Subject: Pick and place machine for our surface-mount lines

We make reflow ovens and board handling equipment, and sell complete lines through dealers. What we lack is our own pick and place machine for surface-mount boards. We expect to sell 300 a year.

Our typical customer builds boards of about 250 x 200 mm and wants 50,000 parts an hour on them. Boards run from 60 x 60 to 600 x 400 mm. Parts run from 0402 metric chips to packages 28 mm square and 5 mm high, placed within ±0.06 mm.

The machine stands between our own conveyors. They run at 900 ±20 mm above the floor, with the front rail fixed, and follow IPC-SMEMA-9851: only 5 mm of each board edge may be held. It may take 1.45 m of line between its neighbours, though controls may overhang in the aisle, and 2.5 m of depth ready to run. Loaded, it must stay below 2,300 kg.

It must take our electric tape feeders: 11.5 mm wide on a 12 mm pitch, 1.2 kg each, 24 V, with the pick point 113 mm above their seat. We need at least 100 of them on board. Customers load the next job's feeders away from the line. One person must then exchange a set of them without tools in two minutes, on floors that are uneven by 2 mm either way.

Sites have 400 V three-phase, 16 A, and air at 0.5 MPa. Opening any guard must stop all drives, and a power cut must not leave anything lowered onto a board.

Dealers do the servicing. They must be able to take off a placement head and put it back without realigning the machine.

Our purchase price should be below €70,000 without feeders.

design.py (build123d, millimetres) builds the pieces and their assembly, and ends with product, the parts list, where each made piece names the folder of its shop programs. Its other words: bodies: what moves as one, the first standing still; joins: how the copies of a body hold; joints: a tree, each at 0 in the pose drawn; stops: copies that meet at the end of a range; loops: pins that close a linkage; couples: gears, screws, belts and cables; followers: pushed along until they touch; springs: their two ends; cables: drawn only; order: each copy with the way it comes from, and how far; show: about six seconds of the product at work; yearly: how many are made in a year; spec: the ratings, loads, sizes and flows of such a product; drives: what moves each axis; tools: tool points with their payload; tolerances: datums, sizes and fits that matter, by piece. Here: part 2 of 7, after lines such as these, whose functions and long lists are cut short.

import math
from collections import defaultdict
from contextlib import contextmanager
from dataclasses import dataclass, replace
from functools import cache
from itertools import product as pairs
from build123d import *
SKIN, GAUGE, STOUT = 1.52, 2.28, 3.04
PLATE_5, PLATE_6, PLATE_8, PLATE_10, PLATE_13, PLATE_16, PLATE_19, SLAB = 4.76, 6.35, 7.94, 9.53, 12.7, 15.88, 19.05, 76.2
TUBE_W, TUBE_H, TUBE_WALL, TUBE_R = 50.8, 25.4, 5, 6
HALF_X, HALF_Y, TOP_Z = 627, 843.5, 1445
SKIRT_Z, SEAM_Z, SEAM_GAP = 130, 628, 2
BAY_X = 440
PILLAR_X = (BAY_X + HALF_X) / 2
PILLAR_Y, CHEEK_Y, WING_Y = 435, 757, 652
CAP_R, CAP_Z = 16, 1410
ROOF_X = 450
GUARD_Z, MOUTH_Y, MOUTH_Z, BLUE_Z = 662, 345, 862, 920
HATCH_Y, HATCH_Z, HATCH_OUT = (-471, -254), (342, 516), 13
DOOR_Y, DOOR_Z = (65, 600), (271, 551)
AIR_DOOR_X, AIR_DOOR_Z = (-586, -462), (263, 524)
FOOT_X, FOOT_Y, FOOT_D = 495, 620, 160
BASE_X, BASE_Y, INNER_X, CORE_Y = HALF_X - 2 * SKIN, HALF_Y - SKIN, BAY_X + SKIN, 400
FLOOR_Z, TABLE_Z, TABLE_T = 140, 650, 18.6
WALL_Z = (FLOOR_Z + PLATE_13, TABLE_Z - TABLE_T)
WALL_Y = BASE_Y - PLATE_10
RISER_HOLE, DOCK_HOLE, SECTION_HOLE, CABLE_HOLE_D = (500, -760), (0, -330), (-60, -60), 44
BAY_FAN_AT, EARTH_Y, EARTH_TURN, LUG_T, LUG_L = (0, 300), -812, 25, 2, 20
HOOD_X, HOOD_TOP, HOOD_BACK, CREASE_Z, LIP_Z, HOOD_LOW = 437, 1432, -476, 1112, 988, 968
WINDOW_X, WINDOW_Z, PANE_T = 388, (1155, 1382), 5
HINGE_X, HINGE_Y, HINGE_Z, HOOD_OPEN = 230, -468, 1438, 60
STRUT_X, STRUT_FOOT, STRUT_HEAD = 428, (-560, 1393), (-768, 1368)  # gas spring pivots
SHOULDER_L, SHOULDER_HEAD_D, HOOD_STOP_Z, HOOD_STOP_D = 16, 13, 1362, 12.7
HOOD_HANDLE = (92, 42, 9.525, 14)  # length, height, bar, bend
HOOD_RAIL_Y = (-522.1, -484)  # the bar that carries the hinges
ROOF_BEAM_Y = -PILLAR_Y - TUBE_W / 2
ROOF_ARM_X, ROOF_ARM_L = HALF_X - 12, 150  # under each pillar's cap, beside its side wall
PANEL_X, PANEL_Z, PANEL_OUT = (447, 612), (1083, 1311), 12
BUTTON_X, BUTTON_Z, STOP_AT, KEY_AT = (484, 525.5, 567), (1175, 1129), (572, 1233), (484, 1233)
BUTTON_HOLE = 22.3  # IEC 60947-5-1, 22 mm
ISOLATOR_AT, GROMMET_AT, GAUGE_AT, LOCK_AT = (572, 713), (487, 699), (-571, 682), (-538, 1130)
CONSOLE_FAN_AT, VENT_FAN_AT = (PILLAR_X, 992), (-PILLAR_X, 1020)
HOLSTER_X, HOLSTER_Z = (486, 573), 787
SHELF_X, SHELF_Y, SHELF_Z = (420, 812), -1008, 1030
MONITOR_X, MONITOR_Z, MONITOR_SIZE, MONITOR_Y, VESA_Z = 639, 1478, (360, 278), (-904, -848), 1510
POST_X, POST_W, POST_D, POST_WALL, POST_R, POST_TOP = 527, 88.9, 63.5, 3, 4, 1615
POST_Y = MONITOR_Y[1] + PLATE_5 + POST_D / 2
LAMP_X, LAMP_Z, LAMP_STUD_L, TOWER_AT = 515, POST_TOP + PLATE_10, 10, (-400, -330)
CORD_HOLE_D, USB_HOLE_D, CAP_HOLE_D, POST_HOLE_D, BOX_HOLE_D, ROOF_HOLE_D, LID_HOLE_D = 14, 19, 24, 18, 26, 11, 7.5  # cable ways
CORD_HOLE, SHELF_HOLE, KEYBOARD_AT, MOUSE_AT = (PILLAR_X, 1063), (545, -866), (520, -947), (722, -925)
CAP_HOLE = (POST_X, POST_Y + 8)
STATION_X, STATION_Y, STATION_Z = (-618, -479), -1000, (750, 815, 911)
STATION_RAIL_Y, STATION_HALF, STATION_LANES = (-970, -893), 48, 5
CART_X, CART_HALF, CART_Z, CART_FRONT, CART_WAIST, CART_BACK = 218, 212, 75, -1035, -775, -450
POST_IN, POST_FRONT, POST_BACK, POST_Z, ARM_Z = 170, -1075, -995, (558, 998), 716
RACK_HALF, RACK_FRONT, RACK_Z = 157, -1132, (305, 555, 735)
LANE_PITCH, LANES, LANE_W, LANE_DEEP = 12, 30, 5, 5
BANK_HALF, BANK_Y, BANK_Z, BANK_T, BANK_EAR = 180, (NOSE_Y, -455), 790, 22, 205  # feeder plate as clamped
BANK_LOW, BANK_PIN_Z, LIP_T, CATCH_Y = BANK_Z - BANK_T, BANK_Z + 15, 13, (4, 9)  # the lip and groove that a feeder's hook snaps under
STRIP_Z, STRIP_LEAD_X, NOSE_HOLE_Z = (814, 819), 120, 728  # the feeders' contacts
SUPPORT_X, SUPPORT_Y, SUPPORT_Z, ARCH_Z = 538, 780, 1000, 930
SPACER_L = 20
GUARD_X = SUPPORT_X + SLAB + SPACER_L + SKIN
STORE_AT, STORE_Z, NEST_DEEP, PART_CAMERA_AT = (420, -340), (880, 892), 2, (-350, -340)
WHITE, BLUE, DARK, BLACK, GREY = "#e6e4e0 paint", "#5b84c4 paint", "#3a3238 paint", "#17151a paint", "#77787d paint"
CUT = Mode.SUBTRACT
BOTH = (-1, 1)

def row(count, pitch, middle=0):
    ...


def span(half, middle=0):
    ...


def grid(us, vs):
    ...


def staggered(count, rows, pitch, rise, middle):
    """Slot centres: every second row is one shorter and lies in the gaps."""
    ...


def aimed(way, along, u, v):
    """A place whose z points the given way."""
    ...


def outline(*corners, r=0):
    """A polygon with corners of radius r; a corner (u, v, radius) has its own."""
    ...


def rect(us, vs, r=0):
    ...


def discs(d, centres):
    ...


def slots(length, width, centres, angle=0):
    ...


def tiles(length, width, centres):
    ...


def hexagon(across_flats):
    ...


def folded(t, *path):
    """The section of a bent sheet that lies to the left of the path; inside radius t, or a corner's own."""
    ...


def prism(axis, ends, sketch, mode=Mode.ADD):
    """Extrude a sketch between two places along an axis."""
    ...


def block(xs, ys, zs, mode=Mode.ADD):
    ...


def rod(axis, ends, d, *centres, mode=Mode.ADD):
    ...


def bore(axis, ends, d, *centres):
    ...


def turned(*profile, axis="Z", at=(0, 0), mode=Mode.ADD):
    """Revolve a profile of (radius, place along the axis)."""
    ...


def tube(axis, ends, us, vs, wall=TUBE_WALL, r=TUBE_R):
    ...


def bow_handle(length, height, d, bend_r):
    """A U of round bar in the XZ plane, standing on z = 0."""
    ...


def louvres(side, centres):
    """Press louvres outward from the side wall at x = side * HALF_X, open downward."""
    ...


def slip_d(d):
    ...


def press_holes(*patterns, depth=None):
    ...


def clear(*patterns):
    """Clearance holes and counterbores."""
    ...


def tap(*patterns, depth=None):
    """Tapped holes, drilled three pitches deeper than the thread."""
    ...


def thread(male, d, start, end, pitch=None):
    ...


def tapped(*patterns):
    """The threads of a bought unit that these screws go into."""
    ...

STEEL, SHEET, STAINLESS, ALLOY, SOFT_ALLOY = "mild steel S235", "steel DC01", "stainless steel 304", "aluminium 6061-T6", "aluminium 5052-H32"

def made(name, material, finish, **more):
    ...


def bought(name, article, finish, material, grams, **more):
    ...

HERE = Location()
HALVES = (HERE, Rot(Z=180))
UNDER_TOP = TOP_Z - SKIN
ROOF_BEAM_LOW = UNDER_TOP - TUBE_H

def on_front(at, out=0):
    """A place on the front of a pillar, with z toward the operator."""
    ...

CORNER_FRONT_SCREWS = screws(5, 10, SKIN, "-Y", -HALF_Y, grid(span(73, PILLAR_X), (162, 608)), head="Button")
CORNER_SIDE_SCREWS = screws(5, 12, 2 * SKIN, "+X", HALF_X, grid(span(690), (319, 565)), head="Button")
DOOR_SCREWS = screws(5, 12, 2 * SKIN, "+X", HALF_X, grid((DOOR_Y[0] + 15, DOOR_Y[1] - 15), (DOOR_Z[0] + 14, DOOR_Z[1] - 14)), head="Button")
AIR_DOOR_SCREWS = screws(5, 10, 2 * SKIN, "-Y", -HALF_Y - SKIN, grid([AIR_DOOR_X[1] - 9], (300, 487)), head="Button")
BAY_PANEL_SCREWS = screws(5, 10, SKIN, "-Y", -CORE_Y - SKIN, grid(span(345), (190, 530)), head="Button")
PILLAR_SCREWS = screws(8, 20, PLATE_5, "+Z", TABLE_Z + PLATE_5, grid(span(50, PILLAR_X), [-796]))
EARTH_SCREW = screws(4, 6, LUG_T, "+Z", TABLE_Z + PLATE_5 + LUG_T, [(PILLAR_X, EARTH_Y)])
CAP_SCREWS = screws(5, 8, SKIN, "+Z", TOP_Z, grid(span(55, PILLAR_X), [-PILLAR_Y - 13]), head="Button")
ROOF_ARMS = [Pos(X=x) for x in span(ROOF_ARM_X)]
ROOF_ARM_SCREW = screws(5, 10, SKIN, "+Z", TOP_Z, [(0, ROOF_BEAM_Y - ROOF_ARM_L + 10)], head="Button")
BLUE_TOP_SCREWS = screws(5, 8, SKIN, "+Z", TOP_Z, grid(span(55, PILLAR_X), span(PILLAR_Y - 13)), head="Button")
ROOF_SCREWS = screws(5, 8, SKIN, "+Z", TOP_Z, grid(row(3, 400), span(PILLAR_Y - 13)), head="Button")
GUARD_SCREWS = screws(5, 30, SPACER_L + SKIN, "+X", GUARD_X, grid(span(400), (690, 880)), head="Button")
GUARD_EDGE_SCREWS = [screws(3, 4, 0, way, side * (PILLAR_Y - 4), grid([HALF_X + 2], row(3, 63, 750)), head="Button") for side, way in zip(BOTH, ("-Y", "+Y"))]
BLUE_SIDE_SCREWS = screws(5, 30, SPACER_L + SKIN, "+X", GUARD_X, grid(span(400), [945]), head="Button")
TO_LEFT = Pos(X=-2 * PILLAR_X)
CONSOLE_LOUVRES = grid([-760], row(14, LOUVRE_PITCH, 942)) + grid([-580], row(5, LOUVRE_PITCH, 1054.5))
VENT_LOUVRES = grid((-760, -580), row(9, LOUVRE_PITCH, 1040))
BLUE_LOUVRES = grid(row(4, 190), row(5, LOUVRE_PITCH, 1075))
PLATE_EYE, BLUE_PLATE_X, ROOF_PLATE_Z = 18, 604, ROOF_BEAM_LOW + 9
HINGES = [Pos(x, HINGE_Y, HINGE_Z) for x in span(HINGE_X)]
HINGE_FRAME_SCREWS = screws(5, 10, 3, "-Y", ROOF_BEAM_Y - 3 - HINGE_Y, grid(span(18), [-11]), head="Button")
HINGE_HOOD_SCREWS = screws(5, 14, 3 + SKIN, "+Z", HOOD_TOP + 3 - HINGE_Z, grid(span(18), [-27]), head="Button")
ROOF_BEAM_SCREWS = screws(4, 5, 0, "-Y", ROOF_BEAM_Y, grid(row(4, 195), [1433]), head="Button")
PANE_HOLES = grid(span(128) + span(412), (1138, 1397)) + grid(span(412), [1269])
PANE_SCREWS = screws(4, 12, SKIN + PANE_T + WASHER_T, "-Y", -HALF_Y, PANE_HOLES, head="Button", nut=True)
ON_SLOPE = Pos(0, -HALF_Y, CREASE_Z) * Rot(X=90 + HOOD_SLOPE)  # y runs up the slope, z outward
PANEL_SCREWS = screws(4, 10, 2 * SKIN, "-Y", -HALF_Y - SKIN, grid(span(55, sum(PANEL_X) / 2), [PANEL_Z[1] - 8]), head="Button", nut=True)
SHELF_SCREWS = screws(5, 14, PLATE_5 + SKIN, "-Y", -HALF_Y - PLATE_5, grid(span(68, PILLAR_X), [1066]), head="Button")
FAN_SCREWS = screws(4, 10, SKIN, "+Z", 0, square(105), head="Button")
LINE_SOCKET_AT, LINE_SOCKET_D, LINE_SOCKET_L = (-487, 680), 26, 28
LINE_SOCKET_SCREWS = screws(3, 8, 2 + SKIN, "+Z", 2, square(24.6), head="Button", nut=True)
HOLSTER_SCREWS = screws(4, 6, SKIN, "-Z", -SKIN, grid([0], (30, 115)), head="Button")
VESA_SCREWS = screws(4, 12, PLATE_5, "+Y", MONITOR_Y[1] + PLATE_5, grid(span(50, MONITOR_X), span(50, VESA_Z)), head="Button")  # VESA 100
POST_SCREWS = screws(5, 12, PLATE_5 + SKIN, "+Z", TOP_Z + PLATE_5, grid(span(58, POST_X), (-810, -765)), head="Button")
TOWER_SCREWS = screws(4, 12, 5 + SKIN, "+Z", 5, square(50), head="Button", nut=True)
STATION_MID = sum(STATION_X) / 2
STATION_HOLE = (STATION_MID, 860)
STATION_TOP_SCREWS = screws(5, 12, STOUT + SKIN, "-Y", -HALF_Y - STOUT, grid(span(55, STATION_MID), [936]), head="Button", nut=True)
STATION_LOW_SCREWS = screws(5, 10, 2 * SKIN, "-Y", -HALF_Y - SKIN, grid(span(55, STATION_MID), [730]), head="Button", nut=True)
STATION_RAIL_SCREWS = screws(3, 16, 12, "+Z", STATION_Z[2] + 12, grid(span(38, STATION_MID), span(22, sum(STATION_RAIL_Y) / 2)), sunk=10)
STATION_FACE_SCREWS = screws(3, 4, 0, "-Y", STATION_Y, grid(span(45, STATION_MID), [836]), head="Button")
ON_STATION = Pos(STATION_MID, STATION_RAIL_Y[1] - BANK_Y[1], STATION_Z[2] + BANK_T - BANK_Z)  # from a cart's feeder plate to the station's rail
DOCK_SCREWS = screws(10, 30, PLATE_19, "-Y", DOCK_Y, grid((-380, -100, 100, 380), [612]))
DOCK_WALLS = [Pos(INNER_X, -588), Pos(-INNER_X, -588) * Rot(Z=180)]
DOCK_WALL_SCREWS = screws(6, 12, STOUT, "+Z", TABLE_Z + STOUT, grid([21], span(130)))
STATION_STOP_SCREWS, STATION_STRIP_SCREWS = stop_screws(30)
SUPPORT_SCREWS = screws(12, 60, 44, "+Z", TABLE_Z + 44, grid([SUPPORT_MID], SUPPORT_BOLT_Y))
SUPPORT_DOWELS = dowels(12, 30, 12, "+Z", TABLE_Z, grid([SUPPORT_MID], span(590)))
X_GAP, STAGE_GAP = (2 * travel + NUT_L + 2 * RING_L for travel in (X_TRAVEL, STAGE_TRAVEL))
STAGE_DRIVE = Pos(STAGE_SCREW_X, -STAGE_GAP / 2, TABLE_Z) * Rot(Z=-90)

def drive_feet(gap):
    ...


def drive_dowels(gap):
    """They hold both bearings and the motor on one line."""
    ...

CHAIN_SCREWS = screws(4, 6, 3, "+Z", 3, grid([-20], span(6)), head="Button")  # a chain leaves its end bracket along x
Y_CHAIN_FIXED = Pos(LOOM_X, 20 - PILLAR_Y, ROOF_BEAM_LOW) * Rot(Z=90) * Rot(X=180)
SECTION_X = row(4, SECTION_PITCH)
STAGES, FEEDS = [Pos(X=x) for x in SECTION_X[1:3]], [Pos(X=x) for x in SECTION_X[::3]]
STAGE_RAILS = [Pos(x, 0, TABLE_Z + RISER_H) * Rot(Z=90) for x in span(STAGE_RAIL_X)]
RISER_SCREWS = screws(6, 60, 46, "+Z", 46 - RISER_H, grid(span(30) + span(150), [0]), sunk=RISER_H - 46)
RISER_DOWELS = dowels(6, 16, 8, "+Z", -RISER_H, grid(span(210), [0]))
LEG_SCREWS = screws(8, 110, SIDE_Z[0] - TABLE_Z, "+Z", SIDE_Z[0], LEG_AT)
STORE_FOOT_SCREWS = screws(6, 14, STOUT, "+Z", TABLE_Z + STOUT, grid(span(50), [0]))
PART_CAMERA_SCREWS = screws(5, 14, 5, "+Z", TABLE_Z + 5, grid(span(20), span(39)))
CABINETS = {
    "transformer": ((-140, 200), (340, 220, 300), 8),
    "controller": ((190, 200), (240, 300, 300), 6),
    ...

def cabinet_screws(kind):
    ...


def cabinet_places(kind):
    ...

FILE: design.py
# ---------------------------------------------------------------- base

FEET = grid(span(FOOT_X), span(FOOT_Y))


def base_plan():
    half = [(INNER_X, -CORE_Y), (INNER_X, -BASE_Y), (BASE_X, -BASE_Y), (BASE_X, BASE_Y), (INNER_X, BASE_Y), (INNER_X, CORE_Y)]
    return outline(*half, *[(-x, -y) for x, y in half], r=4)


@made("Base floor", STEEL, GREY)
def make_base_floor():
    with BuildPart() as part:
        prism("Z", (FLOOR_Z, WALL_Z[0]), base_plan())
        bore("Z", (FLOOR_Z, WALL_Z[0]), 22, *FEET)
        tap(*[cabinet_screws(kind).at(*cabinet_places(kind)) for kind in CABINETS], depth=PLATE_13)
    return part.part


@made("Foot boss", STEEL, GREY)
def make_foot_boss():
    with BuildPart() as part:
        prism("Z", (0, PLATE_19), rect(span(32), span(50), 8))
        bore("Z", (0, PLATE_19), 20)  # M20
    return part.part


@made("Inner wall", STEEL, GREY)
def make_inner_wall():
    with BuildPart() as part:
        prism("X", (0, PLATE_13), rect(span(WALL_Y), WALL_Z))
        prism("X", (0, PLATE_13), rect(span(200), (400, 560), 40), CUT)  # cable way
    return part.part


@made("Outer wall", STEEL, GREY)
def make_outer_wall():
    xs = (BASE_X - PLATE_13, BASE_X)
    with BuildPart() as part:
        prism("X", xs, rect(span(WALL_Y), WALL_Z))
        prism("X", xs, rect((-640, -20), (220, 570), 40), CUT)
        prism("X", xs, rect((DOOR_Y[0] + 35, DOOR_Y[1] - 35), (DOOR_Z[0] + 20, DOOR_Z[1] - 20), 20), CUT)
        tap(CORNER_SIDE_SCREWS, DOOR_SCREWS, depth=PLATE_13)
    return part.part


@made("Cross wall", STEEL, GREY)
def make_cross_wall():
    ys = (-CORE_Y, PLATE_13 - CORE_Y)
    with BuildPart() as part:
        prism("Y", ys, rect(span(INNER_X), WALL_Z))
        prism("Y", ys, rect(span(325), (175, 535), 12), CUT)
        tap(DOCK_SCREWS, BAY_PANEL_SCREWS, depth=PLATE_13)
    return part.part


@made("End plate", STEEL, GREY)
def make_end_plate():
    ys = (-BASE_Y, -WALL_Y)
    with BuildPart() as part:
        prism("Y", ys, rect(span(87, PILLAR_X), WALL_Z))
        prism("Y", ys, rect(span(45, PILLAR_X), (AIR_DOOR_Z[0] + 15, AIR_DOOR_Z[1] - 15), 12), CUT)
        tap(CORNER_FRONT_SCREWS, AIR_DOOR_SCREWS.at(Pos(X=2 * PILLAR_X)), depth=PLATE_10)
    return part.part


TABLE_DOWELS = [SUPPORT_DOWELS.at(*HALVES), RISER_DOWELS.at(*STAGE_RAILS).at(*STAGES), *[s.at(STAGE_DRIVE).at(*STAGES) for s in drive_dowels(STAGE_GAP)]]


@made("Table", STEEL, GREY)
def make_table():  # the welded base is stress-relieved before this is ground
    zs = (WALL_Z[1], TABLE_Z)
    in_each_half = (PILLAR_SCREWS.at(HERE, TO_LEFT), SUPPORT_SCREWS, DOCK_WALL_SCREWS.at(*DOCK_WALLS), STORE_FOOT_SCREWS.at(Pos(*STORE_AT)),
                    PART_CAMERA_SCREWS.at(Pos(*PART_CAMERA_AT)))
    under_each_stage = [RISER_SCREWS.at(*STAGE_RAILS), *[s.at(STAGE_DRIVE) for s in drive_feet(STAGE_GAP)]]
    with BuildPart() as part:
        prism("Z", zs, base_plan())
        bore("Z", zs, CABLE_HOLE_D, *grid(span(RISER_HOLE[0]), span(RISER_HOLE[1])), *grid([0], span(DOCK_HOLE[1])))
        bore("Z", zs, CABLE_HOLE_D, *[(x + SECTION_HOLE[0], SECTION_HOLE[1]) for x in SECTION_X])
        bore("Z", zs, CABLE_HOLE_D, *[(side * PART_CAMERA_AT[0], side * PART_CAMERA_AT[1]) for side in BOTH])
        press_holes(*TABLE_DOWELS, depth=TABLE_T)
        tap(*[s.at(*HALVES) for s in in_each_half], *[s.at(*STAGES) for s in under_each_stage], LEG_SCREWS.at(*FEEDS), depth=TABLE_T)
    return part.part


@bought("Foot", "levelling foot 160 M20", "#1c1a1c paint", "steel", 2600, threads=[thread(True, 20, (0, 0, 70), (0, 0, 185))])
def make_foot():
    with BuildPart() as part:
        turned((0, 0), (FOOT_D / 2, 0), (FOOT_D / 2, 12, 5), (45, 26, 30), (22, 30), (22, 48), (10, 52), (10, 185), (0, 185))
        prism("Z", (52, 68), hexagon(30))
    return part.part


BAY_FAN = aimed("-Y", -CORE_Y - SKIN, *BAY_FAN_AT)


@made("Bay panel", SHEET, DARK)
def make_bay_panel():
    ys = (-CORE_Y - SKIN, -CORE_Y)
    with BuildPart() as part:
        prism("Y", ys, rect(span(360), (165, 545), 5))
        prism("Y", ys, slots(60, 8, grid(row(7, 85), row(4, 25, 450))), CUT)
        prism("Y", ys, slots(24, 4, staggered(4, 13, 28, 7, BAY_FAN_AT)), CUT)
        clear(BAY_PANEL_SCREWS, FAN_SCREWS.at(BAY_FAN))
    return part.part


# ---------------------------------------------------------------- electrics and air


def cabinet(kind, fins=0):
    """A unit on two mounting feet, with its terminal strip on top."""
    _, (length, width, height), d = CABINETS[kind]
    with BuildPart() as part:
        block(span(length / 2), span(width / 2 + 2 * d + 4), (0, 3))
        block(span(length / 2), span(width / 2), (3, height - 12))
        block(span(length / 2 - 8), span(12), (height - 12, height))
        if fins:
            prism("Y", (-width / 2, 25 - width / 2), tiles(5, height - 60, grid(row(fins, (length - 20) / fins), [height / 2])), CUT)
        clear(cabinet_screws(kind))
    return part.part


@bought("Transformer", "three-phase transformer 8.8 kVA, taps 200 to 416 V, out 200 V, fused 25 A", "dark grey paint", "steel", 95000)
def make_transformer():
    _, (length, width, height), _ = CABINETS["transformer"]
    with BuildPart() as part:
        block(span(length / 2), span(width / 2 + 20), (0, 3))
        block(span(length / 2), span(45), (3, height - 12))
        block(span(length / 2 - 8), span(12), (height - 12, height))
        prism("Z", (60, height - 70), slots(width - 20, 104, grid(row(3, 112), [0]), 90))  # windings
        clear(cabinet_screws("transformer"))
    return part.part


@bought("Controller", "industrial computer with motion, vision and I/O cards, 24 V 200 W", "light grey paint", "steel", 24000)
def make_controller():
    return cabinet("controller", fins=12)


@bought("Servo amplifier", "servo amplifier, 4 axes, 200 V, 20 A peak each, with dynamic brake", "aluminium", "aluminium", 12000)
def make_servo_amplifier():
    return cabinet("amplifier", fins=10)


@bought("Power supply", "power supply 200 V to 24 V 40 A and 48 V 15 A, each output with its own fuse", "aluminium", "aluminium", 5500)
def make_power_supply():
    return cabinet("supply", fins=6)


@bought("Stepper driver", "stepper driver, 14 axes, 24 V 2 A each, with brake and valve outputs", "light grey paint", "steel", 4500)
def make_stepper_driver():
    return cabinet("stepper driver", fins=6)


@bought("Contactor", "contactor 4 pole 32 A, coil 24 V", "dark grey plastic", "PA6", 550)
def make_contactor():
    return cabinet("contactor")


@bought("Safety relay", "two-channel safety relay 24 V with reset", "yellow plastic", "PA6", 300)
def make_safety_relay():
    return cabinet("safety relay")


@bought("Air regulator", "filter regulator 0.45 MPa with dump valve, stopper valves and bistable clamp valves 24 V", "light grey paint", "aluminium", 1500)
def make_air_regulator():
    return cabinet("regulator")


@bought("Circuit breaker", "enclosed circuit breaker 3 pole 16 A 500 V, curve D, with earth leakage trip", "light grey plastic", "PC", 1100)
def make_circuit_breaker():
    return cabinet("breakers")


@bought("Dock terminals", "terminal rail 24 V with four fuses 4 A and five fuses 1 A", "light grey plastic", "PA6", 350)
def make_dock_terminals():
    return cabinet("terminals")


@bought("Earth bar", "earth bar, ten ways", "brass", "brass", 450)
def make_earth_bar():
    return cabinet("earth bar")


@bought("Earth lug", "ring lug M4 with toothed washer", "tin", "copper", 2)
def make_earth_lug():
    with BuildPart() as part:
        prism("Z", (0, LUG_T), discs(9, [(0, 0)]) + rect(span(2.5), (0, LUG_L)))
        rod("Y", (8, LUG_L), 4.8, (0, LUG_T + 0.5))
        bore("Z", (0, LUG_T), 4.3)
    return part.part


# ---------------------------------------------------------------- covers


def corner_section(wing_y):
    return folded(SKIN, (BAY_X, -CHEEK_Y), (BAY_X, -HALF_Y), (HALF_X, -HALF_Y), (HALF_X, -wing_y))


def corner_cover():
    prism("Z", (SKIRT_Z, SEAM_Z - SEAM_GAP / 2), corner_section(WING_Y))
    clear(CORNER_FRONT_SCREWS, CORNER_SIDE_SCREWS)


@made("Right corner cover", SHEET, WHITE)
def make_right_corner_cover():
    with BuildPart() as part:
        corner_cover()
    return part.part


@made("Left corner cover", SHEET, WHITE)
def make_left_corner_cover():
    with BuildPart() as part:
        corner_cover()
        mirror(about=Plane.YZ, mode=Mode.REPLACE)
        prism("Y", (-HALF_Y, -BASE_Y), rect(span(45, -PILLAR_X), (AIR_DOOR_Z[0] + 15, AIR_DOOR_Z[1] - 15), 12), CUT)
        clear(AIR_DOOR_SCREWS)
    return part.part


@made("Air door", SHEET, WHITE)
def make_air_door():
    with BuildPart() as part:
        prism("Y", (-HALF_Y - SKIN, -HALF_Y), rect(AIR_DOOR_X, AIR_DOOR_Z, 3))
        clear(AIR_DOOR_SCREWS)
    return part.part


@made("Side panel", SHEET, WHITE)
def make_side_panel():
    xs, reach, tab = (BASE_X, BASE_X + SKIN), WING_Y + 60, PILLAR_Y - SEAM_GAP
    half = [(reach, SKIRT_Z), (reach, SEAM_Z + SEAM_GAP / 2), (tab, SEAM_Z + SEAM_GAP / 2), (tab, GUARD_Z - SEAM_GAP)]
    with BuildPart() as part:
        prism("X", xs, outline(*half, *[(-y, z) for y, z in half[::-1]]))
        prism("X", xs, rect((DOOR_Y[0] + 35, DOOR_Y[1] - 35), (DOOR_Z[0] + 20, DOOR_Z[1] - 20), 20), CUT)
        prism("X", xs, slots(150, 10, grid([sum(HATCH_Y) / 2], row(6, 22, sum(HATCH_Z) / 2))), CUT)  # air inlet
        clear(CORNER_SIDE_SCREWS, DOOR_SCREWS)
    return part.part


@made("Filter hatch", SHEET, WHITE)
def make_filter_hatch():
    face = HALF_X + HATCH_OUT
    with BuildPart() as part:
        prism("Y", HATCH_Y, folded(SKIN, (BASE_X + SKIN, HATCH_Z[0]), (face, HATCH_Z[0]), (face, HATCH_Z[1]), (BASE_X + SKIN, HATCH_Z[1])))
        for z in span(68, sum(HATCH_Z) / 2):  # tabs
            prism("X", (face - SKIN, face), rect((HATCH_Y[0] - 12, HATCH_Y[0] + 12), span(10, z), 3))
    return part.part


@made("Side door", SHEET, WHITE)
def make_side_door():
    with BuildPart() as part:
        prism("X", (BASE_X + SKIN, HALF_X), rect(DOOR_Y, DOOR_Z, 4))
        clear(DOOR_SCREWS)
    return part.part


def pillar_shell():
    prism("Z", (SEAM_Z + SEAM_GAP / 2, UNDER_TOP), corner_section(PILLAR_Y + SEAM_GAP / 2))
    edge = 5 - HALF_Y
    under_cap = outline((-HALF_Y, CAP_Z), (edge, CAP_Z), (edge, UNDER_TOP, CAP_R - 1), (edge + 30, UNDER_TOP), (edge + 30, TOP_Z), (-HALF_Y, TOP_Z))
    prism("X", (BAY_X, HALF_X), under_cap, CUT)


@made("Console pillar", SHEET, WHITE)
def make_console_pillar():
    front = (-HALF_Y, -BASE_Y)
    with BuildPart() as part:
        pillar_shell()
        prism("Y", front, rect((PANEL_X[0] + 15, PANEL_X[1] - 15), (PANEL_Z[0] + 17, PANEL_Z[1] - 45)), CUT)
        prism("Y", front, slots(24, 4, staggered(4, 8, 28, 7, (PILLAR_X, 976))), CUT)
        bore("Y", front, BUTTON_HOLE, ISOLATOR_AT)
        bore("Y", front, CORD_HOLE_D, GROMMET_AT)
        bore("Y", front, USB_HOLE_D, CORD_HOLE)
        clear(PANEL_SCREWS, SHELF_SCREWS, FAN_SCREWS.at(on_front(CONSOLE_FAN_AT)), HOLSTER_SCREWS.at(*[on_front((x, HOLSTER_Z)) for x in HOLSTER_X]))
        louvres(1, CONSOLE_LOUVRES)
    return part.part


@made("Vent pillar", SHEET, WHITE)
def make_vent_pillar():
    front = (-HALF_Y, -BASE_Y)
    with BuildPart() as part:
        pillar_shell()
        mirror(about=Plane.YZ, mode=Mode.REPLACE)
        prism("Y", front, slots(24, 4, staggered(4, 13, 28, 7, VENT_FAN_AT)), CUT)
        bore("Y", front, BUTTON_HOLE, LOCK_AT, GAUGE_AT)
        bore("Y", front, LINE_SOCKET_D + 0.4, LINE_SOCKET_AT)
        bore("Y", front, CORD_HOLE_D, STATION_HOLE)
        clear(FAN_SCREWS.at(on_front(VENT_FAN_AT)), STATION_TOP_SCREWS, STATION_LOW_SCREWS, LINE_SOCKET_SCREWS.at(on_front(LINE_SOCKET_AT)))
        louvres(-1, VENT_LOUVRES)
    return part.part


def pillar_cap():
    prism("X", (BAY_X, HALF_X), folded(SKIN, (-PILLAR_Y - SEAM_GAP / 2, TOP_Z), (-HALF_Y, TOP_Z, CAP_R), (-HALF_Y, CAP_Z)))
    clear(CAP_SCREWS)


@made("Pillar cap", SHEET, WHITE)
def make_pillar_cap():
    with BuildPart() as part:
        pillar_cap()
        clear(ROOF_ARM_SCREW.at(TO_LEFT.inverse() * ROOF_ARMS[0]))
    return part.part


@made("Console cap", SHEET, WHITE)
def make_console_cap():
    with BuildPart() as part:
        pillar_cap()
        clear(POST_SCREWS, ROOF_ARM_SCREW.at(ROOF_ARMS[1]))
        bore("Z", (UNDER_TOP, TOP_Z), CAP_HOLE_D + 6, CAP_HOLE)  # round the head of the grommet
    return part.part


@made("Pillar foot", STEEL, WHITE)
def make_pillar_foot():
    with BuildPart() as part:
        prism("Z", (TABLE_Z, TABLE_Z + PLATE_5), rect((INNER_X, HALF_X - SKIN), (-BASE_Y, -SUPPORT_Y - 3), 3))
        clear(PILLAR_SCREWS)
        tap(EARTH_SCREW)
    return part.part


@made("Shelf stiffener", STEEL, WHITE)
def make_shelf_stiffener():
    ys, low = (-BASE_Y, PLATE_8 - BASE_Y), CONSOLE_FAN_AT[1] + 62
    with BuildPart() as part:
        prism("Y", ys, rect(span(89, PILLAR_X), (low, low + 42), 3))
        prism("Y", ys, rect(span(12, CORD_HOLE[0]), (low - 12, CORD_HOLE[1] + 12), 10), CUT)
        tap(SHELF_SCREWS, depth=PLATE_8)
    return part.part


@made("Cap stiffener", STEEL, WHITE)
def make_cap_stiffener():
    zs, front = (UNDER_TOP - PLATE_6, UNDER_TOP), CAP_R + 4 - HALF_Y
    with BuildPart() as part:
        prism("Z", zs, rect((INNER_X, HALF_X - SKIN), (front, -750), 3))
        prism("Z", zs, rect(span(16, CAP_HOLE[0]), (front - 16, CAP_HOLE[1] + 16), 14), CUT)
        tap(POST_SCREWS, depth=PLATE_6)
    return part.part


@made("Roof beam", STEEL, BLUE)
def make_roof_beam():
    with BuildPart() as part:
        tube("X", span(HALF_X - 4), (ROOF_BEAM_Y, ROOF_BEAM_Y + TUBE_W), (ROOF_BEAM_LOW, UNDER_TOP))
        tap(CAP_SCREWS.at(HERE, TO_LEFT), BLUE_TOP_SCREWS.at(HERE, TO_LEFT), ROOF_SCREWS, HINGE_FRAME_SCREWS.at(*HINGES), depth=TUBE_WALL + 1)
        tap(ROOF_BEAM_SCREWS, CHAIN_SCREWS.at(Y_CHAIN_FIXED), depth=TUBE_WALL + 1)
    return part.part


@made("Roof arm", STEEL, BLUE)
def make_roof_arm():  # keeps the open hood from twisting the roof beam
    with BuildPart() as part:
        block(span(PLATE_13 / 2), (ROOF_BEAM_Y - ROOF_ARM_L, ROOF_BEAM_Y), (ROOF_BEAM_LOW, UNDER_TOP))
        tap(ROOF_ARM_SCREW)
    return part.part


@made("Roof", SHEET, BLUE)
def make_roof():
    edge = ROOF_X - SEAM_GAP / 2
    with BuildPart() as part:
        prism("Y", span(PILLAR_Y - 35), folded(SKIN, (edge, TOP_Z - 20), (edge, TOP_Z), (-edge, TOP_Z), (-edge, TOP_Z - 20)))
        prism("Z", (UNDER_TOP, TOP_Z), rect(span(edge - 5), span(PILLAR_Y - SEAM_GAP / 2)))
        clear(ROOF_SCREWS, TOWER_SCREWS.at(Pos(*TOWER_AT, TOP_Z)))
        bore("Z", (UNDER_TOP, TOP_Z), ROOF_HOLE_D, TOWER_AT)
    return part.part


@made("Blue cover", SHEET, BLUE, inside=DARK)
def make_blue_cover():
    section = folded(SKIN, (GUARD_X, BLUE_Z), (GUARD_X, 975), (HALF_X, 992), (HALF_X, TOP_Z), (ROOF_X, TOP_Z))
    with BuildPart() as part:
        prism("Y", span(PILLAR_Y - SEAM_GAP / 2), section)
        clear(BLUE_TOP_SCREWS, BLUE_SIDE_SCREWS)
        louvres(1, BLUE_LOUVRES)
    return part.part


@made("Conveyor guard", SHEET, WHITE)
def make_conveyor_guard():
    half, face, top = PILLAR_Y - 4, (GUARD_X - SKIN, GUARD_X), BLUE_Z - SEAM_GAP
    with BuildPart() as part:
        prism("Z", (GUARD_Z, top), folded(SKIN, (HALF_X - 6, -half), (GUARD_X, -half), (GUARD_X, half), (HALF_X - 6, half)))
        prism("X", face, rect(span(MOUTH_Y), (MOUTH_Z, top + 10), 5), CUT)
        prism("X", face, slots(30, 6, staggered(19, 8, 37, 11, (0, 753))), CUT)
        clear(GUARD_SCREWS)
        tap(*GUARD_EDGE_SCREWS)
    return part.part


@bought("Cover spacer", "spacer 10 x 5.3 x 20", "zinc steel", "steel", 9)
def make_cover_spacer():
    with BuildPart() as part:
        turned((2.65, 0), (5, 0), (5, SPACER_L), (2.65, SPACER_L))
    return part.part


# ---------------------------------------------------------------- hood


@made("Hood", SHEET, DARK)
def make_hood():
    section = folded(SKIN, (HOOD_BACK, HOOD_TOP), (-HALF_Y, HOOD_TOP), (-HALF_Y, CREASE_Z), (-CHEEK_Y, LIP_Z), (-CHEEK_Y, HOOD_LOW))
    with BuildPart() as part:
        prism("X", span(HOOD_X), section)
        prism("Y", (-HALF_Y, -BASE_Y), rect(span(WINDOW_X), WINDOW_Z, 5), CUT)
        extrude(ON_SLOPE * slots(28, 8, staggered(21, 6, 36, 12, (0, -60))), amount=-SKIN, mode=CUT)
        clear(PANE_SCREWS, HINGE_HOOD_SCREWS.at(*HINGES))
    return part.part

@made("Hood cheek", STEEL, DARK)
def make_hood_cheek():
    top, under_beam, (foot_y, foot_z) = HOOD_TOP - SKIN, ROOF_BEAM_LOW - 3, STRUT_FOOT
    stop_z = HINGE_Z - (HINGE_Z - HOOD_STOP_Z) * math.cos(math.radians(HOOD_OPEN)) + HOOD_STOP_D / 2
    tail = [(HINGE_Y - 20, foot_z - 2, 20), (HINGE_Y + 46, stop_z - 9), (HINGE_Y + 56, stop_z), (HINGE_Y + 72, stop_z, 2), (HINGE_Y + 72, under_beam, 2),
            (HINGE_Y + 2, under_beam)]  # ends the swing
    shape = outline((HINGE_Y - 14, top), (-BASE_Y, top), (-BASE_Y, CREASE_Z + 3), (-CHEEK_Y - 8, LIP_Z + 18), (-CHEEK_Y - 8, 1060), (-795, 1130, 40),
                    (-795, 1340, 30), (foot_y - 15, foot_z + 11, 20), (foot_y + 15, foot_z + 11, 20), *tail, r=4)
    with BuildPart() as part:
        prism("X", (0, PLATE_6), shape)
        bore("X", (0, PLATE_6), 6, STRUT_HEAD)  # M6
    return part.part


@made("Hood rail", STEEL, DARK)
def make_hood_rail():  # takes the hinges' load across to the cheeks
    top = HOOD_TOP - SKIN
    with BuildPart() as part:
        block(span(STRUT_X), HOOD_RAIL_Y, (top - PLATE_13, top))
        tap(HINGE_HOOD_SCREWS.at(*HINGES), depth=PLATE_13)
    return part.part


@made("Hood handle", STEEL, DARK)
def make_hood_handle():
    with BuildPart() as part:
        bow_handle(*HOOD_HANDLE)
    return part.part


@made("Window", "PC", "clear")
def make_window():
    ys = (-BASE_Y, PANE_T - BASE_Y)
    with BuildPart() as part:
        prism("Y", ys, rect(span(WINDOW_X + 35), (WINDOW_Z[0] - 30, WINDOW_Z[1] + 28), 6))
        bore("Y", ys, 5.5, *PANE_HOLES)  # room to swell with heat
    return part.part


@made("Strut bracket", STEEL, BLUE)
def make_strut_bracket():
    y, z = STRUT_FOOT
    with BuildPart() as part:
        prism("X", (0, PLATE_6), outline((ROOF_BEAM_Y + TUBE_R, ROOF_BEAM_LOW), (y - 12, z + 12, 10), (y - 12, z - 12, 10), (HINGE_Y + 14, HOOD_STOP_Z - 18, 12),
                                         (ROOF_BEAM_Y + TUBE_W - TUBE_R, ROOF_BEAM_LOW)))
        bore("X", (0, PLATE_6), 6, STRUT_FOOT)  # M6
    return part.part


@made("Switch plate", STEEL, BLUE)
def make_switch_plate():  # welded to the roof beam by its square edge
    with BuildPart() as part:
        prism("Z", (0, PLATE_6), outline((-16, 0), (16, 0), (16, PLATE_EYE + 14, 5), (-16, PLATE_EYE + 14, 5)))
        bore("Z", (0, PLATE_6), 12, (0, PLATE_EYE))  # M12 x 1
    return part.part


@made("Hood stop", STEEL, BLUE)
def make_hood_stop():
    with BuildPart() as part:
        rod("Z", (0, SHOULDER_L + 6), HOOD_STOP_D)
    return part.part


HINGE = "butt hinge 60 wide"


@bought("Hinge leaf", HINGE, "black plastic", "zinc", 45)
def make_hinge_leaf():
    back = ROOF_BEAM_Y - HINGE_Y
    with BuildPart() as part:
        block(span(30), (back - 3, back), (-20, -6))
        for xs in ((-30, -15), (15, 30)):
            block(xs, (back - 4, back), (-6, 2))
            rod("X", xs, 10)
        rod("X", span(15), 5)
        clear(HINGE_FRAME_SCREWS)
    return part.part


@bought("Hinge flap", HINGE, "black plastic", "zinc", 45)
def make_hinge_flap():
    low = HOOD_TOP - HINGE_Z
    with BuildPart() as part:
        block(span(30), (-40, -9), (low, low + 3))
        block(span(14.8), (-9, 0), (low + 1, low + 3))
        rod("X", span(14.8), 10)
        bore("X", span(14.8), 5.1)
        clear(HINGE_HOOD_SCREWS)
    return part.part


def swung(point, angle):
    """Where a point (y, z) of the hood lies when it is opened."""
    return Vector(point[0] - HINGE_Y, point[1] - HINGE_Z).rotate(Axis.Z, -angle) + Vector(HINGE_Y, HINGE_Z)


GAS_SPRING = "gas spring 15/6, stroke 90, with end damping, 220 N"  # the hood's weight shuts it over the last 12 degrees; above these it rises
STRUT_SHUT, STRUT_OPEN = ((swung(STRUT_HEAD, angle) - Vector(STRUT_FOOT)).length for angle in (0, HOOD_OPEN))
STRUT_TUBE_L, EYE_W = 130, 15.6


@bought("Gas spring tube", GAS_SPRING, "black paint", "steel", 90)
def make_gas_spring_tube():
    with BuildPart() as part:
        rod("X", span(EYE_W / 2), 16)
        turned((0, 5), (4, 5), (4, 12), (7.5, 12), (7.5, STRUT_TUBE_L), (3.05, STRUT_TUBE_L), (3.05, STRUT_TUBE_L - 10), (6, STRUT_TUBE_L - 10), (6, 16), (0, 16))
        bore("X", span(EYE_W / 2), 8.1)
    return part.part


@bought("Gas spring rod", GAS_SPRING, "chrome", "steel", 45)
def make_gas_spring_rod():
    piston = STRUT_TUBE_L - 13 - (STRUT_OPEN - STRUT_SHUT)
    with BuildPart() as part:
        rod("X", span(EYE_W / 2), 16, (0, STRUT_SHUT))
        turned((0, piston - 10), (5.95, piston - 10), (5.95, piston), (3, piston), (3, STRUT_SHUT - 5), (0, STRUT_SHUT - 5))
        bore("X", span(EYE_W / 2), 8.1, (0, STRUT_SHUT))
    return part.part


@bought("Shoulder screw", "shoulder screw ISO 7379 8 x 16, short thread", "blackened steel", "steel", 13, threads=[thread(True, 6, (0, 0, 0), (0, 0, -6))])
def make_shoulder_screw():
    r, top = SHOULDER_HEAD_D / 2, SHOULDER_L + 5.5
    with BuildPart() as part:
        turned((0, -6), (3, -6), (3, 0), (4, 0), (4, SHOULDER_L), (r, SHOULDER_L), (r, top), (0, top))
        prism("Z", (top - 3, top), hexagon(4), CUT)
    return part.part


@bought("Hood bumper", "nylon bumper screw M6 x 20, head 10 x 3", "black plastic", "PA6", 1, threads=[thread(True, 6, (0, 0, 0), (0, 0, -20))])
def make_hood_bumper():
    with BuildPart() as part:
        turned((0, -20), (3, -20), (3, 0), (5, 0), (5, 3, 0.8), (0, 3))
    return part.part


@bought("Guard switch", "inductive safety switch M12 x 1, 24 V, two channels", "nickel", "brass", 30, threads=[thread(True, 12, (0, 0, 2), (0, 0, -34), 1)])
def make_guard_switch():
    with BuildPart() as part:
        rod("Z", (-34, 2), 12)
    return part.part


# ---------------------------------------------------------------- console


@made("Button panel", SHEET, WHITE)
def make_button_panel():
    face, (left, right), (low, high) = -HALF_Y - PANEL_OUT, PANEL_X, PANEL_Z
    upright = folded(SKIN, (-HALF_Y - SKIN, high), (-HALF_Y - SKIN, high - 19), (face, high - 33), (face, low), (-HALF_Y, low))
    with BuildPart() as part:
        prism("X", (left + 5, right - 5), upright)
        prism("Z", (low + 5, high - 38), folded(SKIN, (left, -HALF_Y), (left, face), (right, face), (right, -HALF_Y)))
        bore("Y", (face, face + SKIN), BUTTON_HOLE, *grid(BUTTON_X, BUTTON_Z), STOP_AT, KEY_AT)
        clear(PANEL_SCREWS)
    return part.part


BARREL = [thread(True, 22, (0, 0, 0), (0, 0, -14), 1)]


def barrel():
    """The M22 x 1 neck and contact block of a panel fitting."""
    turned((0, 0), (11, 0), (11, -14), (10, -14), (10, -38), (0, -38))


def push_button():
    with BuildPart() as part:
        barrel()
        turned((0, 0), (14.5, 0), (14.5, 5, 1.5), (12, 5), (12, 3), (11.5, 3), (11.5, 6.5, 1), (0, 7))
    return part.part


@bought("White button", "push button 22 mm, white, 24 V", "white plastic", "PC", 25, threads=BARREL)
def make_white_button():
    return push_button()


@bought("Green button", "push button 22 mm, green, 24 V", "#1c8a58 plastic", "PC", 25, threads=BARREL)
def make_green_button():
    return push_button()


@bought("Red button", "push button 22 mm, red, 24 V", "#e0302a plastic", "PC", 25, threads=BARREL)
def make_red_button():
    return push_button()


@bought("Amber button", "push button 22 mm, amber, 24 V", "#f0a020 plastic", "PC", 25, threads=BARREL)
def make_amber_button():
    return push_button()


@bought("Key switch", "key switch 22 mm, 24 V", "chrome", "zinc", 45, threads=BARREL)
def make_key_switch():
    with BuildPart() as part:
        barrel()
        turned((0, 0), (13, 0), (13, 3), (9, 7), (0, 7))
        block(span(1), span(5), (3, 7), CUT)
    return part.part


STOP_BUTTON = "emergency stop 22 mm, two break contacts, 24 V"


@bought("Stop base", STOP_BUTTON, "#f5d020 plastic", "PC", 45, threads=BARREL)
def make_stop_base():
    with BuildPart() as part:
        barrel()
        turned((0, 0), (30, 0), (30, 2), (14, 2), (14, 12), (0, 12))
    return part.part


@bought("Stop mushroom", STOP_BUTTON, "#e5281e plastic", "PC", 15)
def make_stop_mushroom():
    with BuildPart() as part:
        turned((0, 12), (11, 12), (11, 19), (20, 19), (20, 30, 5), (0, 33))
    return part.part


def panel_nut():
    with BuildPart() as part:
        prism("Z", (-6, 0), hexagon(27))
        bore("Z", (-6, 0), 22)
    return part.part


@bought("Ring nut", "ring nut M22 x 1", "black plastic", "PA6", 3, threads=[thread(False, 22, (0, 0, 0), (0, 0, -6), 1)])
def make_ring_nut():
    return panel_nut()


ISOLATOR = "rotary isolator 3 pole 32 A 500 V"


@bought("Isolator plate", ISOLATOR, "light grey plastic", "PA6", 160, threads=BARREL)
def make_isolator_plate():
    with BuildPart() as part:
        barrel()
        prism("Z", (0, 4), rect(span(34), span(34), 4))
    return part.part


@bought("Isolator knob", ISOLATOR, "black plastic", "PA6", 40)
def make_isolator_knob():
    with BuildPart() as part:
        turned((0, 4), (32, 4), (31, 16, 3), (0, 16))
        prism("Z", (16, 32), slots(60, 13, [(0, 0)], 90))
    return part.part


@bought("Gland nut", "lock nut M22 x 1.5", "black plastic", "PA6", 3, threads=[thread(False, 22, (0, 0, 0), (0, 0, -6), 1.5)])
def make_gland_nut():
    return panel_nut()


@bought("Mains gland", "cable gland M22 x 1.5 with strain relief", "black plastic", "PA6", 20, threads=[thread(True, 22, (0, 0, 0), (0, 0, -14), 1.5)])
def make_mains_gland():
    with BuildPart() as part:
        turned((0, -14), (11, -14), (11, 0), (13, 0), (13, 24, 5), (0, 24))
        prism("Z", (0, 6), hexagon(27))
        bore("Z", (-14, 24), 10)  # closed on the cord
    return part.part


@bought("Air inlet", "bulkhead air coupling M22 x 1, for 12 mm tube outside and 8 mm inside", "nickel", "brass", 60, threads=BARREL)
def make_air_inlet():
    with BuildPart() as part:
        turned((0, -14), (11, -14), (11, 0), (7, 0), (7, 26), (0, 26))
        prism("Z", (0, 6), hexagon(27))
        bore("Z", (-14, 26), 6)
    return part.part


AIR_GAUGE = "digital pressure switch 1 MPa, 24 V"


@bought("Air gauge", AIR_GAUGE, "light grey plastic", "PBT", 60, threads=BARREL)
def make_air_gauge():
    with BuildPart() as part:
        barrel()
        prism("Z", (0, 6), rect(span(21), span(21), 4))
        block(span(11), span(11), (4, 6), CUT)
    return part.part


@bought("Gauge display", AIR_GAUGE, "dark grey plastic", "PC", 3)
def make_gauge_display():
    with BuildPart() as part:
        block(span(11), span(11), (4, 5.5))
    return part.part


@bought("Line socket", "signal socket for IPC-SMEMA-9851, 14 poles, 24 V, with square flange", "black plastic", "PA6", 25)
def make_line_socket():
    with BuildPart() as part:
        prism("Z", (0, 2), rect(span(16), span(16), 3))
        rod("Z", (-LINE_SOCKET_L, 14), LINE_SOCKET_D)
        bore("Z", (4, 14), LINE_SOCKET_D - 4)
        clear(LINE_SOCKET_SCREWS)
    return part.part


@bought("Grommet", "grommet 14 x 1.5", "black rubber", "rubber", 2)
def make_grommet():
    with BuildPart() as part:
        turned((3.5, 3), (10, 3, 2), (10, 0), (7, 0), (7, -SKIN), (7.6, -SKIN), (7, -SKIN - 2), (3.5, -SKIN - 2))
    return part.part


def open_grommet(hole, wall, grips=None):
    """A grommet whose head lies on z = 0; it is thin-walled, unless it grips a cable of that size."""
    r = hole / 2
    inside = grips / 2 if grips else r - 1.3
    with BuildPart() as part:
        turned((inside, 2), (r + 2.5, 2, 1), (r + 2.5, 0), (r, 0), (r, -wall), (r + 0.6, -wall), (r, -wall - 2), (inside, -wall - 2))
    return part.part


@bought("Cord grommet", "split grommet 19 x 6.3", "black rubber", "rubber", 2)
def make_cord_grommet():  # goes in after the USB-A plugs have passed
    return open_grommet(USB_HOLE_D, PLATE_5 + SKIN)


@bought("Cap grommet", "open grommet 24 x 4.8", "black rubber", "rubber", 2)
def make_cap_grommet():
    return open_grommet(CAP_HOLE_D, PLATE_5)


@bought("Post grommet", "split strain relief grommet 18 x 3 for 6 mm cable", "black rubber", "rubber", 2)
def make_post_grommet():
    return open_grommet(POST_HOLE_D, POST_WALL, grips=6)


@bought("Shelf grommet", "split grommet 19 x 4.8", "black rubber", "rubber", 2)
def make_shelf_grommet():
    return open_grommet(USB_HOLE_D, PLATE_5)


@bought("Deck grommet", "open grommet 11 x 9.5", "black rubber", "rubber", 1)
def make_deck_grommet():
    return open_grommet(ROOF_HOLE_D, PLATE_10)


@bought("Roof grommet", "open grommet 11 x 1.5", "black rubber", "rubber", 1)
def make_roof_grommet():
    return open_grommet(ROOF_HOLE_D, SKIN)


@bought("Fan", "fan 120 x 25, 24 V 4 W, with M4 inserts", "black plastic", "PBT", 160, threads=tapped(FAN_SCREWS))
def make_fan():
    zs = (-SKIN - 25, -SKIN)
    with BuildPart() as part:
        prism("Z", zs, rect(span(60), span(60), 6))
        bore("Z", zs, 114)
        rod("Z", (zs[0], zs[1] - 2), 42)
        with Locations((0, 0, sum(zs) / 2)), PolarLocations(38, 7):
            Box(40, 26, 1.5, rotation=(35, 0, 0))
        tap(FAN_SCREWS)
    return part.part


@made("Shelf", STEEL, WHITE)
def make_shelf():
    low, flange = SHELF_Z - PLATE_5, (-HALF_Y - PLATE_5, -HALF_Y)
    with BuildPart() as part:
        prism("X", span(83, PILLAR_X), folded(PLATE_5, (SHELF_Y + 20, low), (-HALF_Y, low), (-HALF_Y, PANEL_Z[0] - 4)))
        prism("Z", (low, SHELF_Z), rect(SHELF_X, (SHELF_Y, -HALF_Y - 16), 8))
        bore("Y", flange, 9, *grid(span(52.5, PILLAR_X), [CONSOLE_FAN_AT[1] + 52.5]))  # round the fan's screws
        bore("Y", flange, USB_HOLE_D, CORD_HOLE)
        bore("Z", (low, SHELF_Z), USB_HOLE_D, SHELF_HOLE)
        clear(SHELF_SCREWS)
    return part.part


@bought("Keyboard", "compact USB keyboard 5 V", "#eeeeea plastic", "ABS", 450)
def make_keyboard():
    with BuildPart() as part:
        prism("Z", (0, 17), rect(span(150), span(68), 8))
        fillet(part.edges().group_by(Axis.Z)[-1], 4)
        prism("Z", (17, 22), tiles(16, 17, grid(row(14, 19.5), row(5, 22))))
    return part.part


@bought("Mouse", "USB mouse 5 V", "#eeeeea plastic", "ABS", 80)
def make_mouse():
    with BuildPart() as part:
        prism("Z", (0, 32), slots(100, 58, [(0, 0)], 90))
        fillet(part.edges().group_by(Axis.Z)[-1], 20)
    return part.part


@bought("Holster", "wall holster for a code reader, with M4 inserts", "#eeeeea plastic", "ABS", 110, threads=tapped(HOLSTER_SCREWS))
def make_holster():
    with BuildPart() as part:
        prism("Z", (0, 10), rect(span(41), (0, 138), 8))
        prism("X", span(41), outline((0, 5), (0, 42, 6), (75, 42, 12), (105, 10), (105, 5)))
        block(span(17), (8, 110), (10, 38), CUT)
        prism("Z", (20, 43), outline((-3, -1), (3, -1), (3, 45), (17, 80), (-17, 80), (-3, 45)), CUT)  # the cord's slot
        tap(HOLSTER_SCREWS)
    return part.part


CODE_READER = "hand code reader USB 5 V"


@bought("Reader grip", CODE_READER, "#eeeeea plastic", "ABS", 90)
def make_reader_grip():
    with BuildPart() as part:
        prism("Y", (8, 122), rect(span(16), (11, 37), 10))
    return part.part


@bought("Reader head", CODE_READER, "dark grey plastic", "ABS", 70)
def make_reader_head():
    with BuildPart() as part:
        prism("Z", (12, 62), outline((-34, 140, 6), (-12, 122), (52, 122, 6), (50, 142, 14), (-5, 168, 25), (-30, 166, 6)))
        fillet(part.edges().group_by(Axis.Z)[-1], 5)
    return part.part


@made("Monitor post", STEEL, WHITE)
def make_monitor_post():
    with BuildPart() as part:
        tube("Z", (TOP_Z + PLATE_5, POST_TOP), span(POST_W / 2, POST_X), span(POST_D / 2, POST_Y), POST_WALL, POST_R)
        bore("X", (POST_X, POST_X + POST_W), POST_HOLE_D, (POST_Y, VESA_Z))  # cable way
    return part.part


@made("Post foot", STEEL, WHITE)
def make_post_foot():
    zs = (TOP_Z, TOP_Z + PLATE_5)
    with BuildPart() as part:
        prism("Z", zs, rect(span(70, POST_X), (POST_Y - POST_D / 2, -752), 5))
        bore("Z", zs, CAP_HOLE_D, CAP_HOLE)
        clear(POST_SCREWS)
    return part.part


@made("Post cap", STEEL, WHITE)
def make_post_cap():
    zs = (POST_TOP, LAMP_Z)
    with BuildPart() as part:
        prism("Z", zs, rect(span(POST_W / 2, POST_X), span(POST_D / 2, POST_Y), POST_R))
        bore("Z", zs, 10, (LAMP_X, POST_Y))  # M10
    return part.part


@bought("Post clip", "self-adhesive cable clip 12 x 20", "#55565a plastic", "PA6", 1)
def make_post_clip():
    with BuildPart() as part:
        prism("Y", span(10), outline((-6, 0), (6, 0), (6, 1.5), (-4, 1.5), (-4, 6), (4, 6), (4, 7.5), (-6, 7.5, 2)))
    return part.part


@made("Monitor plate", STEEL, WHITE)
def make_monitor_plate():
    with BuildPart() as part:
        shape = outline((POST_X - 38, VESA_Z - 52), (MONITOR_X - 64, VESA_Z - 52), (MONITOR_X - 60, VESA_Z - 60), (MONITOR_X + 62, VESA_Z - 60),
                        (MONITOR_X + 62, VESA_Z + 62), (POST_X - 38, VESA_Z + 62), r=4)
        prism("Y", (MONITOR_Y[1], MONITOR_Y[1] + PLATE_5), shape)
        clear(VESA_SCREWS)
    return part.part


MONITOR = "17 inch touch monitor 24 V 25 W"
PANE_ROOM = 1.5
SCREEN = span(MONITOR_SIZE[0] / 2 - 20, MONITOR_X), span(MONITOR_SIZE[1] / 2 - 20, MONITOR_Z)


@bought("Monitor", MONITOR, "#e8e8e6 plastic", "ABS", 3200, threads=tapped(VESA_SCREWS))
def make_monitor():
    front, back = MONITOR_Y
    with BuildPart() as part:
        prism("Y", (front, front + 30), rect(span(MONITOR_SIZE[0] / 2, MONITOR_X), span(MONITOR_SIZE[1] / 2, MONITOR_Z), 4))
        prism("Y", (front + 30, back), rect(span(160, MONITOR_X), span(125, MONITOR_Z), 8))
        prism("Y", (front, front + 5), rect(*SCREEN), CUT)
        prism("Y", (back - 2, back), slots(36, 5, grid((750, 769), span(27, MONITOR_Z + 14)), 90), CUT)  # vents
        block(span(62, MONITOR_X + 8), (back - 12, back), (VESA_Z - 70, VESA_Z - 61), CUT)  # socket bay
        tap(VESA_SCREWS)
    return part.part


@bought("Screen", MONITOR, "#8fcdf0 plastic", "glass", 500)
def make_screen():
    with BuildPart() as part:
        prism("Y", (MONITOR_Y[0] + 3, MONITOR_Y[0] + 5), rect(*[(low + PANE_ROOM, high - PANE_ROOM) for low, high in SCREEN]))
    return part.part


@bought("Post lamp", "signal lamp 50 mm, clear, 24 V 2 W", "#f2f2f4 plastic", "PC", 110, threads=[thread(True, 10, (0, 0, 0), (0, 0, -LAMP_STUD_L))])
def make_post_lamp():
    with BuildPart() as part:
        turned((0, -LAMP_STUD_L), (5, -LAMP_STUD_L), (5, 0), (25, 0), (25, 30), (24, 30), (24, 32), (25, 32), (25, 60), (24, 60), (24, 62), (25, 62), (25, 70, 2), (0, 70))
    return part.part


TOWER = "signal tower 50 mm, three lamps, 24 V 5 W"
TOWER_BODY_Z, TOWER_LENS_Z, LENS_H = 200, 298, 33


@bought("Tower pole", TOWER, "chrome", "aluminium", 220)
def make_tower_pole():
    with BuildPart() as part:
        turned((7, 0), (46, 0), (46, 5), (22, 5), (15, 12), (15, 45), (10, 48), (10, TOWER_BODY_Z), (7, TOWER_BODY_Z))
        clear(TOWER_SCREWS)
    return part.part


@bought("Tower body", TOWER, "#eeeeea plastic", "ABS", 120)
def make_tower_body():
    with BuildPart() as part:
        turned((0, TOWER_BODY_Z), (25, TOWER_BODY_Z, 4), (25, TOWER_LENS_Z), (0, TOWER_LENS_Z))
    return part.part


def tower_lens():
    with BuildPart() as part:
        turned((0, 0), (24, 0), (25, 2), (25, LENS_H - 2), (24, LENS_H), (0, LENS_H))
    return part.part


@bought("Green lens", TOWER, "#2aa590 plastic", "PC", 40)
def make_green_lens():
    return tower_lens()


@bought("Amber lens", TOWER, "#f0a828 plastic", "PC", 40)
def make_amber_lens():
    return tower_lens()


@bought("Red lens", TOWER, "#e03838 plastic", "PC", 40)
def make_red_lens():
    return tower_lens()


# ---------------------------------------------------------------- feeder set-up station

STATION_KNEE = STATION_Y + 70
STATION_BUTTON_AT = (STATION_MID - 15, 880)
STATION_LEAD_X, STATION_LANE_X = 40, row(STATION_LANES, LANE_PITCH)
STATION_LEAD_AT = (STATION_MID + STATION_LEAD_X, STATION_RAIL_Y[1] + PLATE_10 / 2)
STATION_INSIDE = (STATION_X[0] + SKIN, STATION_X[1] - SKIN)


@made("Station cheek", SHEET, WHITE)
def make_station_cheek():
    low, floor, top = STATION_Z
    side = outline((STATION_Y, top), (STATION_Y, floor), (STATION_KNEE, floor), (-HALF_Y - 3, low), (-HALF_Y, low), (-HALF_Y, top))
    with BuildPart() as part:
        prism("X", (STATION_X[0], STATION_INSIDE[0]), side)
    return part.part


@made("Station front", SHEET, WHITE)
def make_station_front():
    (low, floor, top), face = STATION_Z, (STATION_Y, STATION_Y + SKIN)
    with BuildPart() as part:
        prism("X", STATION_INSIDE, folded(SKIN, (STATION_Y, top), (STATION_Y, floor), (STATION_KNEE, floor), (-HALF_Y - SKIN, low), (-HALF_Y - SKIN, low - 32)))
        bore("Y", face, BUTTON_HOLE, STATION_BUTTON_AT)
        prism("Y", face, slots(16, 8, [(STATION_MID + 25, 850)]), CUT)
        clear(STATION_LOW_SCREWS)
        tap(STATION_FACE_SCREWS)
    return part.part


@made("Station lid", SHEET, WHITE)
def make_station_lid():
    low = STATION_Z[2] - STOUT
    with BuildPart() as part:
        prism("X", STATION_INSIDE, folded(STOUT, (STATION_Y + 4, low), (-HALF_Y, low), (-HALF_Y, low + 40)))
        bore("Z", (low, STATION_Z[2]), LID_HOLE_D, STATION_LEAD_AT)
        clear(STATION_TOP_SCREWS)
        tap(STATION_RAIL_SCREWS)
    return part.part


@bought("Lid grommet", "open grommet 7.5 x 3", "black rubber", "rubber", 0.3)
def make_lid_grommet():
    return open_grommet(LID_HOLE_D, STOUT)


@made("Station rail", ALLOY, "aluminium")
def make_station_rail():
    top = STATION_Z[2] + BANK_T
    with BuildPart() as part:
        block(span(STATION_HALF, STATION_MID), STATION_RAIL_Y, (STATION_Z[2], top))
        prism("Y", STATION_RAIL_Y, tiles(LANE_W, LANE_DEEP, [(STATION_MID + x, top - LANE_DEEP / 2) for x in STATION_LANE_X]), CUT)
        clear(STATION_RAIL_SCREWS)
        tap(STATION_STOP_SCREWS.at(ON_STATION))
    return part.part


def feeder_stop(half, lanes, lead_x, fixing, strip_fixing):
    """The wall that takes each feeder's pin, with the way of the contacts' lead down through it."""
    ys, zs = (BANK_Y[1], BANK_Y[1] + PLATE_10), (BANK_LOW + 2.5, STRIP_Z[0])
    prism("Y", ys, rect(span(half), zs, 3))
    bore("Y", ys, slip_d(4), *grid(lanes, [BANK_PIN_Z]))
    bore("Z", zs, 5.5, (lead_x, sum(ys) / 2))
    clear(fixing)
    tap(strip_fixing)


def contact_strip(half, fixing):
    with BuildPart() as part:
        block(span(half), (BANK_Y[1], BANK_Y[1] + PLATE_10), STRIP_Z)
        clear(fixing)
    return part.part


@made("Station stop", ALLOY, "black anodised aluminium")
def make_station_stop():  # its pin holes keep a feeder from tipping off the rail
    with BuildPart() as part:
        feeder_stop(STATION_HALF, STATION_LANE_X, STATION_LEAD_X, STATION_STOP_SCREWS, STATION_STRIP_SCREWS)
    return part.part


@bought("Station contacts", "contact strip for 5 tape feeders, 24 V 1 A and serial link", "black plastic", "PBT", 15)
def make_station_contacts():
    return contact_strip(STATION_HALF - 3, STATION_STRIP_SCREWS)


@bought("Station pad", "self-adhesive rubber pad 14 x 50 x 5", "black rubber", "rubber", 4)
def make_station_pad():
    with BuildPart() as part:
        prism("Z", (0, 5), rect(span(7), span(25), 2))
    return part.part


# ---------------------------------------------------------------- feeder carts

CART_FLOOR = CART_Z + PLATE_6
POST_INSIDE = CART_HALF - POST_IN - 2 * GAUGE
POST_MID, POST_RIB_W = (CART_HALF + POST_IN) / 2, POST_INSIDE - PLATE_6
POST_SHOULDER, POST_PEAK = (POST_BACK, POST_Z[1] - 38), (POST_FRONT + 35, POST_Z[1])
RACK_INSIDE = RACK_HALF - GAUGE
RACK_BAR_D, RACK_ROD_D = 12.7, 6.35
